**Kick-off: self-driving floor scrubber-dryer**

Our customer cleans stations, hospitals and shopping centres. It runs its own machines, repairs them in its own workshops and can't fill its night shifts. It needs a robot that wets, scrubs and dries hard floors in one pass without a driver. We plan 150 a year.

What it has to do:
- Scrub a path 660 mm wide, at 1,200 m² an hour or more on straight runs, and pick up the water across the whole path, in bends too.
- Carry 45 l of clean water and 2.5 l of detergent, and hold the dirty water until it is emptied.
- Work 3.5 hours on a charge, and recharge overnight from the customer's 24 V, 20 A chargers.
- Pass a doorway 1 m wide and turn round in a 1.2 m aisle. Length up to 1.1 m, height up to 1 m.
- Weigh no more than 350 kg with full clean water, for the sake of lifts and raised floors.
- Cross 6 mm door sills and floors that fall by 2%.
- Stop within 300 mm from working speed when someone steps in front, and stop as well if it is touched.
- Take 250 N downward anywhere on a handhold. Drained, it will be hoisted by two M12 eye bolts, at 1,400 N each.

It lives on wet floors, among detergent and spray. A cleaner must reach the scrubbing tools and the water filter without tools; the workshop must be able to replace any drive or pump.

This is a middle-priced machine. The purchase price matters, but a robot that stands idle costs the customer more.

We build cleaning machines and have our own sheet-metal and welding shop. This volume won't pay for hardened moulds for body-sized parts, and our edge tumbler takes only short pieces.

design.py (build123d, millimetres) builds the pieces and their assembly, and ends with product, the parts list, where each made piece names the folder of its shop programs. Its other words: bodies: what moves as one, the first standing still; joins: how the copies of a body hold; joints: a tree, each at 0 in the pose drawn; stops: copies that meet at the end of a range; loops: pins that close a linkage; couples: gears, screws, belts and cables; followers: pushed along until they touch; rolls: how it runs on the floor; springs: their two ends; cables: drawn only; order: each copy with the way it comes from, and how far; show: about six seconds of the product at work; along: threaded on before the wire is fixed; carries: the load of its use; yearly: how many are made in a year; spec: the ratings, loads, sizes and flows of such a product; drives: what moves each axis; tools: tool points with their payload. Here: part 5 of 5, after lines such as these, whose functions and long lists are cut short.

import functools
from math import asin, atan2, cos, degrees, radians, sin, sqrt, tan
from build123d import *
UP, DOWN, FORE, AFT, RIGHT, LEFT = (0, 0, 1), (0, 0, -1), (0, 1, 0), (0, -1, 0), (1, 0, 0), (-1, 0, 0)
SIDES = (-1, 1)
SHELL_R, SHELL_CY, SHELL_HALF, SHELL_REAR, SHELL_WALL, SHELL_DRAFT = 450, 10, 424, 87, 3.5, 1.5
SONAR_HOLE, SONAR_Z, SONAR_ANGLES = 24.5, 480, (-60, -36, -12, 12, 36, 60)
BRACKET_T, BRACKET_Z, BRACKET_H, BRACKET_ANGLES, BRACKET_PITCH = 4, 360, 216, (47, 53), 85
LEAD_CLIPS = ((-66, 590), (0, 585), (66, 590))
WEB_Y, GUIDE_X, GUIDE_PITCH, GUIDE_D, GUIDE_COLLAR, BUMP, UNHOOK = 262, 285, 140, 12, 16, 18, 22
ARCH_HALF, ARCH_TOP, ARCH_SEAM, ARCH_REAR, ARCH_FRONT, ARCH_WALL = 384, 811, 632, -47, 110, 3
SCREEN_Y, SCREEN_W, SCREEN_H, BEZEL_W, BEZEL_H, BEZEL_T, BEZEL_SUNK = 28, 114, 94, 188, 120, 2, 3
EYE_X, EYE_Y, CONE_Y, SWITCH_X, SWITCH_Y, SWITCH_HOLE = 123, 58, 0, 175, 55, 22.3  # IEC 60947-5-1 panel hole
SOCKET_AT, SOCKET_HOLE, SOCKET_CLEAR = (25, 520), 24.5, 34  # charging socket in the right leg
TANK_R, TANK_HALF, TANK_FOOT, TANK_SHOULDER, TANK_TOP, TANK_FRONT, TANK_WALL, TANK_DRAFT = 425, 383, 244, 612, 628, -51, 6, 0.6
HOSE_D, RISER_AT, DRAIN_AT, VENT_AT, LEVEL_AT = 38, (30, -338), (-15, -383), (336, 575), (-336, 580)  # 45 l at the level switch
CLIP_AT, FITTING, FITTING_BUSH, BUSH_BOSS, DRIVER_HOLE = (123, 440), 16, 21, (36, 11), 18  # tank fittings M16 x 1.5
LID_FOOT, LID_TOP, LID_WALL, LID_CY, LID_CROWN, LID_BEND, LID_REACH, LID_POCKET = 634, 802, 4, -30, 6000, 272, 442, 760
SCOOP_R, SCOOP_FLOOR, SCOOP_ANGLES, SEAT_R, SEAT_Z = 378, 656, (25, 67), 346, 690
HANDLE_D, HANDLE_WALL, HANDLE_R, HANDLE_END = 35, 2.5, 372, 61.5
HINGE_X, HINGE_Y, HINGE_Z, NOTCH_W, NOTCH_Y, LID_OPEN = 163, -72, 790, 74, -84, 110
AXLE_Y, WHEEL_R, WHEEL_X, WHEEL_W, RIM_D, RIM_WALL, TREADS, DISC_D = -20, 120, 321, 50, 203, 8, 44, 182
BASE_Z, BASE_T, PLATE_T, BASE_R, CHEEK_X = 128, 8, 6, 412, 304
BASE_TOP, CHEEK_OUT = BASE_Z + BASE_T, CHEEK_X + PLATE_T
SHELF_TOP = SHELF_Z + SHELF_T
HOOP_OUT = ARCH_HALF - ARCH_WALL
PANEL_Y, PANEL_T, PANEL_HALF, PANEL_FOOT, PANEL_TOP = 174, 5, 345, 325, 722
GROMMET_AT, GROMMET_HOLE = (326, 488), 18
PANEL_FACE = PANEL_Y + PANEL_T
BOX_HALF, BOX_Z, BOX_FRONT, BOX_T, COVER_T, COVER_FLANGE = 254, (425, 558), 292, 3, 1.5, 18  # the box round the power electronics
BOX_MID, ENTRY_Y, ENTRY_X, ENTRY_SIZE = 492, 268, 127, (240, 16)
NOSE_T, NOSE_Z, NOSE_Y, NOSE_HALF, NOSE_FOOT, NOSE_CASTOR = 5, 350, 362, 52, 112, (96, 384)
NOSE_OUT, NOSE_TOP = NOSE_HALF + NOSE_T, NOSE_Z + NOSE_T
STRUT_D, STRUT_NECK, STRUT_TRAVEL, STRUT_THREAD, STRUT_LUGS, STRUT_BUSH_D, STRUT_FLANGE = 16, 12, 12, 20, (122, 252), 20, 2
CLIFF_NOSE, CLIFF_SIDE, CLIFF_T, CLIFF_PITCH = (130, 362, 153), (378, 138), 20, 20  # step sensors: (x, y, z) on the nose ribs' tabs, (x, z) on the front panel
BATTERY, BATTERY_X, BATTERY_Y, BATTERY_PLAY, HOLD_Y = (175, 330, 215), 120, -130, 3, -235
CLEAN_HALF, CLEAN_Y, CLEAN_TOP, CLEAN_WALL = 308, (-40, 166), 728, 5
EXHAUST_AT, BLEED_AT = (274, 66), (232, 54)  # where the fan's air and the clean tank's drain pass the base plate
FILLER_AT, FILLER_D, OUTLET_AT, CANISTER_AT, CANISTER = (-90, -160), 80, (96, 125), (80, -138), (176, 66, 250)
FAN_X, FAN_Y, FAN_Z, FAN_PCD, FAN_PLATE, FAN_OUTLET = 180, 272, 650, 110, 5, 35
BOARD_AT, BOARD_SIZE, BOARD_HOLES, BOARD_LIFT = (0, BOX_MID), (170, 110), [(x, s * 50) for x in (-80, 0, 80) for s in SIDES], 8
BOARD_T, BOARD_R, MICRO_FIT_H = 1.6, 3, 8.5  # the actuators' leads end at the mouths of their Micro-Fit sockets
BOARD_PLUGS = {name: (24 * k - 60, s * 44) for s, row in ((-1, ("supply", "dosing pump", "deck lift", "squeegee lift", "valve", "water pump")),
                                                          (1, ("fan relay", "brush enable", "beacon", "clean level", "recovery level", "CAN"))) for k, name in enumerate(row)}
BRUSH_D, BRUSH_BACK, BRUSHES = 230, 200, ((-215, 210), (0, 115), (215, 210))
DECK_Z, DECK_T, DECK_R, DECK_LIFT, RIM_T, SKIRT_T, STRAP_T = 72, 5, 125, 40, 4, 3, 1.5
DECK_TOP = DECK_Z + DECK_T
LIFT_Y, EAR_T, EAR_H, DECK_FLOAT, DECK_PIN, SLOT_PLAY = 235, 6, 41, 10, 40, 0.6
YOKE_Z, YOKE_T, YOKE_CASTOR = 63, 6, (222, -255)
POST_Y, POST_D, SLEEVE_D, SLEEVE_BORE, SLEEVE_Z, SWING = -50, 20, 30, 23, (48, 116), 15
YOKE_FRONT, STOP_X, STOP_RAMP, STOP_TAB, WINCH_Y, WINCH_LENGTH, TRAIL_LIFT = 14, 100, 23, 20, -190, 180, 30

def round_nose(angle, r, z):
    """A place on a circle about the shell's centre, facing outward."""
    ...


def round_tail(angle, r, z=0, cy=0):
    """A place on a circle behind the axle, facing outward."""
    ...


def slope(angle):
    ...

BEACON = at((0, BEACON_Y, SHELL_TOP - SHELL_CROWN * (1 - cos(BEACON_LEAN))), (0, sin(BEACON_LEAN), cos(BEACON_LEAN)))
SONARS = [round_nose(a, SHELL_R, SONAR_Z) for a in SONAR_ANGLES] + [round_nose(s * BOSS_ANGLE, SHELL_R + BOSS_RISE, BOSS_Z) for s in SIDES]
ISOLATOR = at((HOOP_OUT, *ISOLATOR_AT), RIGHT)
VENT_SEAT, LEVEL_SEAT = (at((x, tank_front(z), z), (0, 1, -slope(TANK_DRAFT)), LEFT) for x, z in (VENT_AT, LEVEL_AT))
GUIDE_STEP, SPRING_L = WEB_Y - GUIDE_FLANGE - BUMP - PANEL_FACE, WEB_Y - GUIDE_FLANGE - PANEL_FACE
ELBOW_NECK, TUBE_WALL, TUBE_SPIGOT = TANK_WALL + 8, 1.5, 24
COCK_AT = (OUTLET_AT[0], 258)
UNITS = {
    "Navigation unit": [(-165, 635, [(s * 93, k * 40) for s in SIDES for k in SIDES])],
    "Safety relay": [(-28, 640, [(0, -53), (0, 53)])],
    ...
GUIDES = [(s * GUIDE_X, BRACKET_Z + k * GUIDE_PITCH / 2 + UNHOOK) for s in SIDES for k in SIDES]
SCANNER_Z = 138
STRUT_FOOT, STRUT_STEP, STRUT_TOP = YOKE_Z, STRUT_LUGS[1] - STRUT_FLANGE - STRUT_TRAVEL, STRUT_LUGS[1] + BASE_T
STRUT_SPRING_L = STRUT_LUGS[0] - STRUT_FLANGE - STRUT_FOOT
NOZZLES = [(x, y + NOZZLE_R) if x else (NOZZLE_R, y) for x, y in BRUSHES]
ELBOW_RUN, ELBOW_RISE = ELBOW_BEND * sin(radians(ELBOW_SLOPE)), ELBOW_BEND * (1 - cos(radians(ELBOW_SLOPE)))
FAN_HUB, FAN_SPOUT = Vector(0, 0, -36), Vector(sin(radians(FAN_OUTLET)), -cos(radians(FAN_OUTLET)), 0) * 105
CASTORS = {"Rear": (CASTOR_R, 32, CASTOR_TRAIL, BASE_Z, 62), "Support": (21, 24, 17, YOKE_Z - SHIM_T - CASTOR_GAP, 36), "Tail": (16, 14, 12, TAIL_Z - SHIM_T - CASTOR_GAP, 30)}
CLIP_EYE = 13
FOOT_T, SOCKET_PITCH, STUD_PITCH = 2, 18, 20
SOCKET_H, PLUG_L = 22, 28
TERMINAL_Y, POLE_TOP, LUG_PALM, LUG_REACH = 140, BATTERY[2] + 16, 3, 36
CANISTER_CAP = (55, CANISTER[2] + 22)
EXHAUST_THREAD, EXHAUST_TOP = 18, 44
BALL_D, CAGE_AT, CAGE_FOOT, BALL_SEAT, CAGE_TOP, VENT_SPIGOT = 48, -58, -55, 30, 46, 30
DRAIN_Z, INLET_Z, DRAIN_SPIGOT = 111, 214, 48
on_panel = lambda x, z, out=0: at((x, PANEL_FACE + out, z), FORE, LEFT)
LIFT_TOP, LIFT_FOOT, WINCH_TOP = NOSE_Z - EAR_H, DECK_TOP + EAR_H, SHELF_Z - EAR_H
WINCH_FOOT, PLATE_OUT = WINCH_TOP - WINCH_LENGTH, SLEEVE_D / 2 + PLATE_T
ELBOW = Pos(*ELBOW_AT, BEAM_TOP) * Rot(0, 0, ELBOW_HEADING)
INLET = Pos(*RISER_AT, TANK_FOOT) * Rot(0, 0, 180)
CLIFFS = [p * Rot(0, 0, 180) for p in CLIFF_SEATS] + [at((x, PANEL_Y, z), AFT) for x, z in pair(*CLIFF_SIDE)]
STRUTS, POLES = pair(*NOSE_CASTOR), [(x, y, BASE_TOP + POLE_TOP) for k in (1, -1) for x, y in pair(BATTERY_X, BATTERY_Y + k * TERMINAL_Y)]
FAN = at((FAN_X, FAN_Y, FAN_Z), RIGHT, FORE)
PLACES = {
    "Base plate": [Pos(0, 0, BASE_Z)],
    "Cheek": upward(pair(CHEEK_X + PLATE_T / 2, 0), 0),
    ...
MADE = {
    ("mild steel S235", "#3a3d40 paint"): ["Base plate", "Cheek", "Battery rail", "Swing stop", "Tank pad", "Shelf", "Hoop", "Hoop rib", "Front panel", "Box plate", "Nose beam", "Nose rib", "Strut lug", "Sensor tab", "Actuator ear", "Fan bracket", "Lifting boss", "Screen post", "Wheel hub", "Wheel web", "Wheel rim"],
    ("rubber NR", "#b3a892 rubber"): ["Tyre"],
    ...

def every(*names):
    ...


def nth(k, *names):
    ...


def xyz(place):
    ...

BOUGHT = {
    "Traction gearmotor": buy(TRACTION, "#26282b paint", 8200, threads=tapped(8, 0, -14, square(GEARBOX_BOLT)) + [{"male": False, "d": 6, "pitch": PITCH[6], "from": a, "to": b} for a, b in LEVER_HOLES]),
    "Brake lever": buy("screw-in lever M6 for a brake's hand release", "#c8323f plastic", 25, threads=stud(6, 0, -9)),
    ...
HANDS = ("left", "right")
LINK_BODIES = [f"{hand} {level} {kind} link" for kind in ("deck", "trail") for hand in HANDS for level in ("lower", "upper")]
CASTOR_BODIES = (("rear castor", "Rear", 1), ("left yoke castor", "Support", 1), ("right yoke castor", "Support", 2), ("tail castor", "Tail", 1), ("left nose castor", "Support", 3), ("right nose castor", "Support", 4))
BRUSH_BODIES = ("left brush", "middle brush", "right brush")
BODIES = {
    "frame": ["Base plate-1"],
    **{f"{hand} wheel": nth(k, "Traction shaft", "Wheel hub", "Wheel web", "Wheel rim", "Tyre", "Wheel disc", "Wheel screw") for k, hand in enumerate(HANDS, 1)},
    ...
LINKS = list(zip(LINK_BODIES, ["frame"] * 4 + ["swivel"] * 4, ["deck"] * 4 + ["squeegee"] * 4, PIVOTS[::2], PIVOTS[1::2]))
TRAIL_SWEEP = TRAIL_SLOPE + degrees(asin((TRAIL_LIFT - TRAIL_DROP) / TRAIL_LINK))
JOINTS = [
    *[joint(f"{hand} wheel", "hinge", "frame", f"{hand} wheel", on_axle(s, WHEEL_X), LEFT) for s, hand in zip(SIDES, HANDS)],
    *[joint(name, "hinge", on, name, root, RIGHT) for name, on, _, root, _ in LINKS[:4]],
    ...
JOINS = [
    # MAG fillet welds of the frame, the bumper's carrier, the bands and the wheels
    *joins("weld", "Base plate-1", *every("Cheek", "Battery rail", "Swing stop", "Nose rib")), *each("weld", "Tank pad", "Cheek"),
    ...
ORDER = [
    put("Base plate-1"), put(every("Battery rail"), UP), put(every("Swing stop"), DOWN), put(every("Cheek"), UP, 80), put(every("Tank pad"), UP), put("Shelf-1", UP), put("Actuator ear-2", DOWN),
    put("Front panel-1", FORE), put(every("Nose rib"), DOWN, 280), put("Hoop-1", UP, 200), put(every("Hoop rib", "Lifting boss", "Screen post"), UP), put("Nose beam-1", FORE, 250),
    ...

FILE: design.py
# Rails
#   Battery, 24 V, 80 A: two 12 V blocks joined by a link with a 100 A fuse, then the isolator in the right leg and the main fuse.
#     Minus gathers on the traction controller's minus stud, and runs on to the fuse block's minus bar.
#   Drives, 24 V, 60 A: behind the contactor. Traction controller (2 x 15 A peak), and the fuse block's switched bus:
#     30 A and 2 x 4 mm2 for the brush controller, which holds each motor (2 x 1.5 mm2) to 9 A, cuts a jammed one off and reports it;
#     20 A and 2 x 2.5 mm2 for the fan relay (13 A); 10 A for the output board with its two actuators (2 A each), water pump, valve,
#     dosing pump, the fan relay's coil, the brush controller's enable and the beacon.
#   Logic, 24 V, 5 A fuse: key switch and converter, for the navigation unit with its screen and sensors, and for the safety relay.
#   Charge, 24 V, 20 A, 2 x 4 mm2: from the socket through a 25 A fuse; its interlock contact reaches the traction controller and bars travel.
# Each wheel motor has a four-core cable (motor, brake) to the controller's studs, and an encoder cable to its signal plug.
# Stopping
#   The stop button alone drops the contactor, through the safety relay; the brakes close.
#   The scanner's protective field, both bumper switches and the four step sensors make the safety relay take away the traction
#     controller's forward enable. Reverse stays enabled at 0.1 m/s, so the robot backs off along its own track; the beacon stays lit.
#   From 0.6 m/s it stops in 100 mm. The field reaches 400 mm past the shell and the step sensors 180 mm past the wheels; where the
#     field is drawn in, beside a wall, the speed is 0.15 m/s, from which the robot stops within the bumper's stroke.
#   The key's push position opens the brakes with the drives off; each brake also has a lever.
# CAN links the navigation unit, both motor controllers and the output board. Both level switches are inputs of the board.
# On the board, supply, switched loads, actuators, level switches and CAN each have a plug series of their own; a TVS array guards CAN.
# Scanner, sonars, side sensors, the screen and the safety relay's status end at the navigation unit's sockets.
# The shell's two leads (sonars, beacon) hang slack, and unplug at the top corners of the front panel.
# Black and grey cables have several cores and carry their own return; only the battery's minus leads are single
RED, DARK, SIGNAL, HOSE = "#b3261e rubber", "black rubber", "#77797c rubber", "#cfdde2 rubber"
UNDER, OVER_BOX, OVER_PANEL = PANEL_FOOT - 9, BOX_Z[1] + 16, PANEL_TOP + 12  # where cables pass below the front panel, above its box, and above it
AIR_HOSE, SUCTION_HOSE = HOSE_D + 6, HOSE_D - 2 * TUBE_WALL


def cable(d, finish, *route):
    """A cable along straight runs with round corners. A body's name holds for the points after it."""
    body, points = "frame", []
    for item in route:
        if isinstance(item, str):
            body = item
        else:
            points.append((body, Vector(item)))
    runs = [b - a for (_, a), (_, b) in zip(points, points[1:])]
    through = [(*points[0], runs[0])]
    for k, ((body, corner), a, b) in enumerate(zip(points[1:], runs, runs[1:])):
        reach = min(4.5 * d * slope(a.get_angle(b) / 2), a.length / (2 if k else 1) - 0.5, b.length / (2 if k < len(runs) - 2 else 1) - 0.5)
        through += [(body, corner - a.normalized() * reach, a), (body, corner + b.normalized() * reach, b)]
    through.append((*points[-1], runs[-1]))
    return {"d": d, "finish": finish, "through": [[body, xyz(point), xyz(way.normalized())] for body, point, way in through]}


def port(name, right, up, out, copy=0):
    """A terminal of a unit on the front panel."""
    x, z, _ = UNITS[name][copy]
    return x + right, PANEL_FACE + out, z + up


def into(end, lane, start=None):
    """The way along a lane in front of the panel, upright and then level, and back into a terminal."""
    turn = start and min(abs(start[0] - end[0]), abs(start[2] - end[2])) > 60
    return [*([(start[0], lane, start[2])] if start else []), *([(start[0], lane, end[2])] if turn else []), (end[0], lane, end[2]), end]


def jumper(d, finish, start, end, lane):
    return cable(d, finish, start, *into(end, lane, start))


def boxed(end, z, x=None):
    """The way from the height z through a cable entry of the box, and into a terminal."""
    return [(x or end[0], ENTRY_Y, z), *([(x, ENTRY_Y, end[2])] if x else []), (end[0], ENTRY_Y, end[2]), end]


def over_the_top(s, y, end):
    """The way up beside the box, over the front panel's units, and into a terminal."""
    return [(s * 263, y, 410), (s * 263, y, OVER_PANEL), (end[0], y, OVER_PANEL), *into(end, 275, (end[0], 0, OVER_PANEL))]


plug = lambda name, high=0: xyz(on_panel(*BOARD_AT, BOARD_LIFT + BOARD_T + high) * Pos(*BOARD_PLUGS[name]))
socket = lambda k: port("Navigation unit", k * SOCKET_PITCH, -42, 55)
stud_at = lambda k: port("Traction controller", (k - 2.5) * STUD_PITCH, -36, 42)
signal = lambda right: port("Traction controller", right, 34, 44)
safety = lambda k, s: port("Safety relay", 7 * k, s * 35, 70)
fuse = lambda k: port("Fuse block", 0, 12 * k - 20, 32)
relay = lambda right, up: port("Power relay", right, up, 44)
brush = lambda right, s: port("Brush controller", right, s * 12, 44)
pole = lambda s, ahead=0: (s * BATTERY_X, BATTERY_Y + TERMINAL_Y + LUG_REACH + ahead, BASE_TOP + POLE_TOP + 4)
isolator = lambda s, ahead: xyz(ISOLATOR * Pos(ahead, s * 10, -37))
sonar = lambda k, depth: xyz(SONARS[k] * Pos(0, 0, -depth))
eye = lambda k, along=0: xyz(PLACES["Lead clip"][k] * Pos(along, 0, CLIP_EYE))
shell_lead = lambda s, k: [port("Shell socket", 0, 0, SOCKET_H + PLUG_L, k), port("Shell socket", 0, 4, 85, k), (s * 335, 215, 700), "bumper", (s * 375, 130, 640), eye(2 * k, s * 45), eye(2 * k, -s * 25)]
LIVE, MOTOR_PLUG, CHANNEL = port("Main contactor", -13, 0, 70), (CHEEK_X - 76, AXLE_Y + 12, WHEEL_R + 235), CLEAN_TOP + 14
ELBOW_END, INLET_END, EXHAUST = ELBOW * Pos(ELBOW_RUN + TUBE_SPIGOT, 0, ELBOW_RISE), INLET * Pos(DRAIN_SPIGOT, 0, INLET_Z - TANK_FOOT), FAN * Pos(FAN_HUB + FAN_SPOUT)
BRUSH_PLUG, FITTING_Z, DOWNPIPE = DECK_TOP + 157, SHELF_TOP - BUSH_BOSS[1], (150, 325)

CABLES = [
    # Battery and drive rails
    cable(8, RED, pole(1), pole(1, 30), (200, 100, 342), (isolator(1, 0)[0], 100, 342), isolator(1, 50), isolator(1, 4)),
    cable(8, RED, isolator(-1, 4), isolator(-1, 122), (240, 120, 330), (240, 160, UNDER), *boxed(port("Fuse block", 12, -35, 36), UNDER)),
    cable(8, DARK, pole(-1), pole(-1, 30), (stud_at(5)[0], 136, UNDER), *boxed(stud_at(5), UNDER)),
    jumper(8, RED, port("Fuse block", -12, -35, 36), port("Main contactor", 13, 0, 70), 280),
    jumper(8, RED, LIVE, stud_at(4), 286),
    jumper(6, RED, LIVE, fuse(0), 274), jumper(6, DARK, port("Fuse block", 17, 10, 22), stud_at(5), 278),
    cable(10, DARK, *boxed(fuse(2), 400)[::-1], (170, 288, brush(0, 1)[2]), *into(brush(26, 1), 288)), jumper(8, DARK, fuse(4), relay(-7, -5), 250),
    jumper(4, SIGNAL, port("Fuse block", 17, 34, 22), signal(-8), 288),
    cable(10, DARK, (HOOP_OUT - 20, *SOCKET_AT), (GROMMET_AT[0], *SOCKET_AT), (GROMMET_AT[0], 110, GROMMET_AT[1]), (GROMMET_AT[0], 215, GROMMET_AT[1]), (280, 235, 510), (280, 255, 600), *boxed(fuse(3), 600)),
    # Wheel motors with their brakes, and their encoders
    *[cable(d, finish, (-MOTOR_PLUG[0] - k, *MOTOR_PLUG[1:]), (-MOTOR_PLUG[0] - k, 50, MOTOR_PLUG[2]), (end[0], 125, UNDER), *boxed(end, UNDER)) for d, finish, k, end in ((8, DARK, 0, stud_at(0)), (5, SIGNAL, 9, signal(-21)))],
    *[cable(d, finish, (MOTOR_PLUG[0] + k, *MOTOR_PLUG[1:]), (MOTOR_PLUG[0] + k, 50, MOTOR_PLUG[2]), (200, 148 + k, 335), (115, 148 + k, 335), (85, 148 + k, UNDER), (end[0], 148 + k, UNDER), *boxed(end, UNDER))
      for d, finish, k, end in ((8, DARK, 0, stud_at(2)), (5, SIGNAL, 9, signal(21)))],
    # Brush motors and fan
    *[cable(7, DARK, brush(s * 26, -1), (s * 26, 356, brush(0, -1)[2]), (x, 356, brush(0, -1)[2]), "deck", (x, 340, BRUSH_PLUG), (x, y + 48, BRUSH_PLUG)) for s, (x, y) in zip(SIDES, BRUSHES[::2])],
    cable(7, DARK, brush(0, -1), (0, 322, brush(0, -1)[2]), (-125, 322, brush(0, -1)[2]), "deck", (-125, 310, BRUSH_PLUG), (-125, 195, BRUSH_PLUG), (0, 195, BRUSH_PLUG), (0, BRUSHES[1][1] + 48, BRUSH_PLUG)),
    cable(8, DARK, *boxed(relay(7, 5), FAN_Z - 48, FAN_X - 100)[::-1]),
    # Logic rail, stop circuit and CAN
    cable(4, RED, *boxed(fuse(5), 600, 210)[::-1], (215, 200, 620), (215, 200, CHANNEL), (-SWITCH_X, 140, CHANNEL), (-SWITCH_X, SWITCH_Y, CHANNEL), (-SWITCH_X, SWITCH_Y, ARCH_TOP - 44)),
    cable(4, RED, (-SWITCH_X + 6, SWITCH_Y, ARCH_TOP - 44), (-SWITCH_X + 6, SWITCH_Y, CHANNEL), (-SWITCH_X + 6, 130, CHANNEL), (35, 130, CHANNEL), *into(port("Converter", 0, 38, 36), 245, (35, 0, CHANNEL))),
    cable(4, SIGNAL, (-SWITCH_X - 6, SWITCH_Y, ARCH_TOP - 44), (-SWITCH_X - 6, SWITCH_Y, CHANNEL), (-SWITCH_X - 6, 150, CHANNEL), (safety(-4, 1)[0], 150, CHANNEL), *into(safety(-4, 1), 275, (safety(-4, 1)[0], 0, CHANNEL))),
    cable(4, DARK, port("Converter", -8, 38, 36), *boxed(port("Fuse block", 17, 22, 22), port("Converter", 0, 38, 0)[2], port("Converter", -8, 0, 0)[0])),
    jumper(5, DARK, port("Converter", -8, -38, 36), socket(4), 290), jumper(4, DARK, port("Converter", 4, -38, 36), safety(4, -1), 275),
    cable(4, SIGNAL, (SWITCH_X, SWITCH_Y, ARCH_TOP - 48), (SWITCH_X, SWITCH_Y, CHANNEL), (SWITCH_X, 120, CHANNEL), (safety(0, 1)[0], 120, CHANNEL), *into(safety(0, 1), 275, (safety(0, 1)[0], 0, CHANNEL))),
    *[cable(4, SIGNAL, port("Bumper switch", -s * 15, 0, 18, k), (s * 263, PANEL_FACE + 18, BRACKET_Z), *over_the_top(s, PANEL_FACE + 18, safety(s, 1))[1:]) for k, s in enumerate(SIDES)],
    cable(4, DARK, safety(2, -1), *boxed(port("Main contactor", 0, 16, 58), safety(2, -1)[2], safety(2, -1)[0])),
    cable(5, SIGNAL, safety(-3, -1), *boxed(signal(14), safety(-3, -1)[2], safety(-3, -1)[0])), jumper(4, SIGNAL, safety(-4, -1), socket(1), 280),
    cable(5, SIGNAL, socket(0), *boxed(signal(3), socket(0)[2])), jumper(5, SIGNAL, signal(8), plug("CAN"), 255), cable(5, SIGNAL, *boxed(plug("CAN"), brush(0, 1)[2], -48)[::-1], *into(brush(-26, 1), ENTRY_Y)),
    # Screen and sensors
    cable(5, SIGNAL, (0, 35, ARCH_TOP - BEZEL_SUNK - 24), (0, 35, CHANNEL), (0, 160, CHANNEL), (socket(-3)[0], 160, CHANNEL), *into(socket(-3), 262, (socket(-3)[0], 0, CHANNEL))),
    *[cable(5, SIGNAL, (x, NOSE_Y + 20, SCANNER_Z + 24), (x, NOSE_Y + 20, 400), *into(end, 315, (end[0], 0, 500))) for x, end in ((-5, socket(2)), (5, safety(0, -1)))],
    *[cable(4, SIGNAL, xyz(p * Pos(0, 16, CLIFF_T / 2)), xyz(p * Pos(0, 46, CLIFF_T / 2)), *[(s * (NOSE_OUT + 20), 345, z) for z in (270, 410)], *into(safety(s, -1), 315, (safety(s, -1)[0], 0, 500))) for s, p in zip(SIDES, CLIFFS)],
    *[cable(4, SIGNAL, xyz(p * Pos(0, 16, CLIFF_T / 2)), xyz(p * Pos(0, 70, CLIFF_T / 2)), (s * 354, PANEL_Y - 10, 340), (s * 354, PANEL_FACE + 26, 410), *over_the_top(s, PANEL_FACE + 26, safety(2 * s, 1))) for s, p in zip(SIDES, CLIFFS[2:])],
    cable(4, SIGNAL, port("Side sensor", 11, 0, 30), port("Side sensor", 44, 0, 30), *into(socket(-4), 262, port("Side sensor", 44, 0, 40))),
    cable(4, SIGNAL, port("Side sensor", -11, 0, 30, 1), port("Side sensor", -40, 0, 30, 1), (294, 299, 520), *into(socket(3), 299, (socket(3)[0], 0, 520))),
    *[cable(4, SIGNAL, "bumper", sonar(a, 30), sonar(a, 44), sonar(b, 44), sonar(b, 30)) for a, b in zip(range(5), range(1, 6))],
    *[cable(4, SIGNAL, "bumper", sonar(a, 30), sonar(a, 44), sonar(b, 44), sonar(b, 30)) for a, b in ((1, 6), (4, 7))],
    cable(5, SIGNAL, socket(-2), (socket(-2)[0], 256, socket(-2)[2]), port("Shell socket", 26, 0, 77), port("Shell socket", 26, 0, 11), port("Shell socket", 12, 0, 11)),
    cable(5, SIGNAL, *shell_lead(-1, 0), xyz(round_nose(SONAR_ANGLES[0], SHELL_R - 25, 540)), sonar(0, 50), sonar(0, 30)),
    # The output board's supply, loads and inputs
    jumper(6, DARK, fuse(1), plug("supply"), 258), jumper(4, DARK, plug("fan relay"), relay(-7, 5), 258),
    cable(4, DARK, *boxed(plug("brush enable"), brush(0, 1)[2], 20)[::-1], *into(brush(6, 1), ENTRY_Y)),
    cable(5, DARK, "deck actuator", (19, LIFT_Y + 25, LIFT_TOP - 32), (66, LIFT_Y + 25, LIFT_TOP - 32), "frame", (66, LIFT_Y + 25, 366), *boxed(plug("deck lift", MICRO_FIT_H), 366)),
    cable(5, DARK, (0, WINCH_Y + 58, WINCH_TOP - 32), (0, 100, WINCH_TOP - 32), (-66, 165, UNDER), (-66, 260, UNDER), (-66, 260, 366), *boxed(plug("squeegee lift", MICRO_FIT_H), 366)),
    cable(4, DARK, port("Water pump", -40, 26, 34), port("Water pump", -40, 42, 34), (-120, ENTRY_Y, 414), *boxed(plug("water pump"), 414)),
    cable(4, DARK, port("Water valve", 15, 0, 25), port("Water valve", 30, 0, 25), (-60, 250, 394), *boxed(plug("valve"), 394)),
    cable(4, DARK, port("Dosing pump", -29, 0, 25), port("Dosing pump", -55, 0, 25), (145, ENTRY_Y, 392), *boxed(plug("dosing pump"), 392)),
    cable(4, DARK, *boxed(plug("beacon"), CHANNEL)[::-1], (40, 190, CHANNEL), (245, 190, CHANNEL), port("Shell socket", -37, 0, 11, 1), port("Shell socket", -12, 0, 11, 1)),
    cable(4, DARK, *shell_lead(1, 1), *[xyz(round_nose(a, SHELL_R - 16, LEAD_CLIPS[2][1])) for a in (50, 35, 20)], eye(1, 25), eye(1, -25), (-25, 380, 720), (0, 260, 790), xyz(BEACON * Pos(0, 0, -60)), xyz(BEACON * Pos(0, 0, -16))),
    cable(4, SIGNAL, xyz(LEVEL_SEAT * Pos(0, 0, BUSH_BOSS[1] + 8)), xyz(LEVEL_SEAT * Pos(0, 0, 50)), (-GROMMET_AT[0], 110, GROMMET_AT[1]), (-GROMMET_AT[0], 215, GROMMET_AT[1]), (-280, 235, 510), (-280, ENTRY_Y, OVER_BOX),
          *boxed(plug("recovery level"), OVER_BOX)),
    cable(4, SIGNAL, (-OUTLET_AT[0], OUTLET_AT[1], FITTING_Z - 8), (-OUTLET_AT[0], OUTLET_AT[1], UNDER), *boxed(plug("clean level"), UNDER, -108)),
    # Water, detergent and air
    cable(10, HOSE, (*OUTLET_AT, FITTING_Z - 24), (*OUTLET_AT, COCK_AT[1]), port("Water cock", 0, 0, -22)), jumper(10, HOSE, port("Water cock", 0, 0, 56), port("Strainer", 12, 0, 66), 290),
    cable(10, HOSE, port("Water cock", 0, -32, 24), port("Water cock", 0, -62, 24), (130, 110, COCK_AT[1] - 62), (*BLEED_AT, COCK_AT[1] - 62), (*BLEED_AT, BASE_TOP + 24)),
    jumper(10, HOSE, port("Strainer", -12, 0, 66), port("Water pump", 40, -14, 78), 305), jumper(10, HOSE, port("Water pump", 40, 14, 78), port("Water valve", 0, 10, 52), 296),
    *[cable(7, HOSE, start, (start[0], lane, start[2]), (start[0], lane, 270), "deck", (start[0], lane, 150), *way, (x, y, 150), (x, y, DECK_TOP + 14))
      for start, lane, (x, y), way in zip([port("Water valve", k, -10, 48) for k in (-10, 0, 10)], (255, 280, 305), NOZZLES, ([], [(UNITS["Water valve"][0][0], 185, 150), (NOZZLES[1][0], 185, 150)], []))],
    cable(4, HOSE, *[(CANISTER_AT[0] + CANISTER_CAP[0], y, z) for y, z in ((CANISTER_AT[1], SHELF_TOP + CANISTER_CAP[1]), (CANISTER_AT[1], CHANNEL), (0, CHANNEL))], (262, 60, CHANNEL), (262, 222, CHANNEL),
          (262, 222, BOX_Z[0] - 7), port("Dosing pump", 12, 50, 50), port("Dosing pump", 12, 36, 50)),
    cable(4, HOSE, port("Dosing pump", -12, 36, 50), port("Dosing pump", -12, 50, 50), port("Strainer", 0, 46, 36), port("Strainer", 0, 28, 36)),
    cable(AIR_HOSE, DARK, xyz(VENT_SEAT * Pos(0, 0, VENT_SPIGOT)), xyz(VENT_SEAT * Pos(0, 0, 62)), (VENT_AT[0], FAN_Y, FAN_Z), (FAN_X + 32, FAN_Y, FAN_Z)),
    cable(AIR_HOSE, DARK, xyz(EXHAUST), xyz(FAN * Pos(FAN_HUB + FAN_SPOUT * 1.35)), (*DOWNPIPE, UNDER - 20), (DOWNPIPE[0], 140, UNDER - 20), (*EXHAUST_AT, UNDER - 36), (*EXHAUST_AT, BASE_Z + EXHAUST_TOP)),
    # The suction hose stands in a loop 350 long, which opens and closes as the squeegee swings and lifts
    {"d": SUCTION_HOSE, "finish": "#a39c94 rubber", "through": [["squeegee", xyz(ELBOW_END), xyz(ELBOW.x_axis.direction)], ["squeegee", [-161, -349, 80], [-0.63, 0.53, 0.57]],
                                                                ["frame", [-159, -319, 201], [0.79, -0.1, 0.6]], ["frame", xyz(INLET_END), RIGHT]]},
    # The squeegee's lift rope
    cable(2.5, "stainless steel", "rope actuator rod", (0, WINCH_Y, WINCH_FOOT - 5), "squeegee", (0, WINCH_Y, YOKE_Z + YOKE_T + 20)),
]

rolled_on = lambda mm: {"roll": mm, **{f"{name} wheel": -round(degrees(mm / CASTORS[kind][0])) for name, kind, _ in CASTOR_BODIES}}

product = {
    "name": "Autonomous scrubber-dryer 660",
    "yearly": 150,
    "pieces": {**{name: {"folder": name.lower().replace(" ", "_"), "material": material, "finish": finish} for (material, finish), names in MADE.items() for name in names}, **BOUGHT},
    "bodies": BODIES,
    "joins": JOINS,
    "joints": JOINTS,
    "loops": [
        *[{"between": [name, carried], "at": xyz(tip), "axis": RIGHT} for k, (name, _, carried, _, tip) in enumerate(LINKS) if name != LINK_BODIES[4]],
    ],
    "couples": [{"follows": "squeegee level", "drive": "squeegee lift", "ratio": TRAIL_SWEEP / TRAIL_LIFT, "cable": True}],  # the rope only pulls
    "followers": [
        {"joint": "deck float.slide", "between": ["Deck ear-1", "Deck pin-1"], "toward": -1},
        *[{"joint": f"{hand} plunger", "between": nth(k, "Switch plunger", "Bumper bracket"), "toward": -1} for k, hand in enumerate(HANDS, 1)],
    ],
    "stops": [
        *[{"joint": "deck float.slide", "at": end, "between": ["Deck ear-1", "Deck pin-1"]} for end in (0, 2 * DECK_FLOAT)],
        {"joint": "bumper", "at": 0, "between": ["Guide bush-1", "Stop washer-1"]}, {"joint": "bumper", "at": BUMP, "between": ["Guide bush-1", "Guide pin-1"]},
        {"joint": "squeegee swing", "at": SWING, "between": ["Yoke-1", "Swing stop-2"]}, {"joint": "squeegee swing", "at": -SWING, "between": ["Yoke-1", "Swing stop-1"]},
        {"joint": "lid", "at": LID_OPEN, "between": ["Hinge strap-1", "Hinge leaf-1"]}, {"joint": "lid", "at": 0, "between": ["Handle screw-2", "Recovery tank-1"]},
        *[{"joint": f"{hand} nose strut.slide", "at": end, "between": nth(k, name, "Neck bush")} for k, hand in enumerate(HANDS, 1) for end, name in ((0, "Strut washer"), (STRUT_TRAVEL, "Nose strut"))],
    ],
    "springs": [
        *[{"copy": copy, "from": ["frame", [x, PANEL_FACE, z]], "to": ["bumper", [x, PANEL_FACE + SPRING_L, z]]} for copy, (x, z) in zip(every("Bumper spring"), GUIDES)],
        *[{"copy": copy, "from": [f"{hand} nose strut", [x, y, STRUT_FOOT]], "to": ["frame", [x, y, STRUT_FOOT + STRUT_SPRING_L]]} for copy, hand, (x, y) in zip(every("Strut spring"), HANDS, STRUTS)],
    ],
    "rolls": {"along": FORE, "wheels": [["left wheel", "Tyre-1"], ["right wheel", "Tyre-2"]]},
    "drives": [
        *[{"joint": f"{hand} wheel", "by": nth(k, "Traction gearmotor", "Traction shaft"), "rated": 20, "peak": 40, "speed": 288, "brake": True} for k, hand in enumerate(HANDS, 1)],
        *[{"joint": name, "by": nth(k, "Brush gearmotor", "Brush shaft"), "rated": 4, "peak": 8, "speed": 1200} for k, name in enumerate(BRUSH_BODIES, 1)],
        *[{"joint": name, "by": nth(k, "Actuator case", "Actuator rod"), "rated": 750, "peak": 1000, "speed": 10, "brake": True} for k, name in enumerate(("deck lift", "squeegee lift"), 1)],
    ],
    "tools": [{"on": "Clean tank-1", "at": [0, 30, (SHELF_TOP + CLEAN_TOP) / 2], "payload_kg": 48}],
    "cables": CABLES,
    "order": ORDER,
    "show": [
        {"move": {"deck lift": DECK_LIFT, "squeegee lift": TRAIL_LIFT, "rear castor swivel": 90, "left yoke castor swivel": 38, "right yoke castor swivel": 38, "tail castor swivel": 110}, "seconds": 1},
        {"move": {"deck lift": 0, "squeegee lift": 0}, "seconds": 1},
        {"move": {**rolled_on(900), "left brush": -1800, "middle brush": 1800, "right brush": 1800, "squeegee swing": 8}, "seconds": 2, "steady": True},
        {"move": {"bumper": BUMP, "squeegee swing": 0}, "seconds": 0.4},
        {"move": {**rolled_on(750), "bumper": 0}, "seconds": 0.6},
        {"move": {"lid": LID_OPEN}, "seconds": 1},
        {"move": {"lid": 0}, "seconds": 0.8},
    ],
    "carries": [{"on": ["Clean tank-1"], "newtons": 450}, {"on": ["Recovery tank-1"], "newtons": 450}],
    "spec": {"size": [None, 850, 880], "grams": 260000, "volts": 24, "watts": 660, "run_hours": 3.5,
             "loads": [{"on": "Handle-1", "newtons": 250, "way": DOWN, "at": xyz(round_tail(55, HANDLE_R, SEAT_Z + HANDLE_D, LID_CY))},
                       {"on": "Lifting boss-1", "newtons": 1400, "way": UP}],  # half of the robot's weight, and a tenth more for hoisting
             "flows": [{"of": "air", "bar": 0.1, "in": xyz(INLET_END * Pos(-6, 0, 0)), "out": xyz(VENT_SEAT * Pos(0, 0, VENT_SPIGOT - 6)), "bore": 25}]},
}
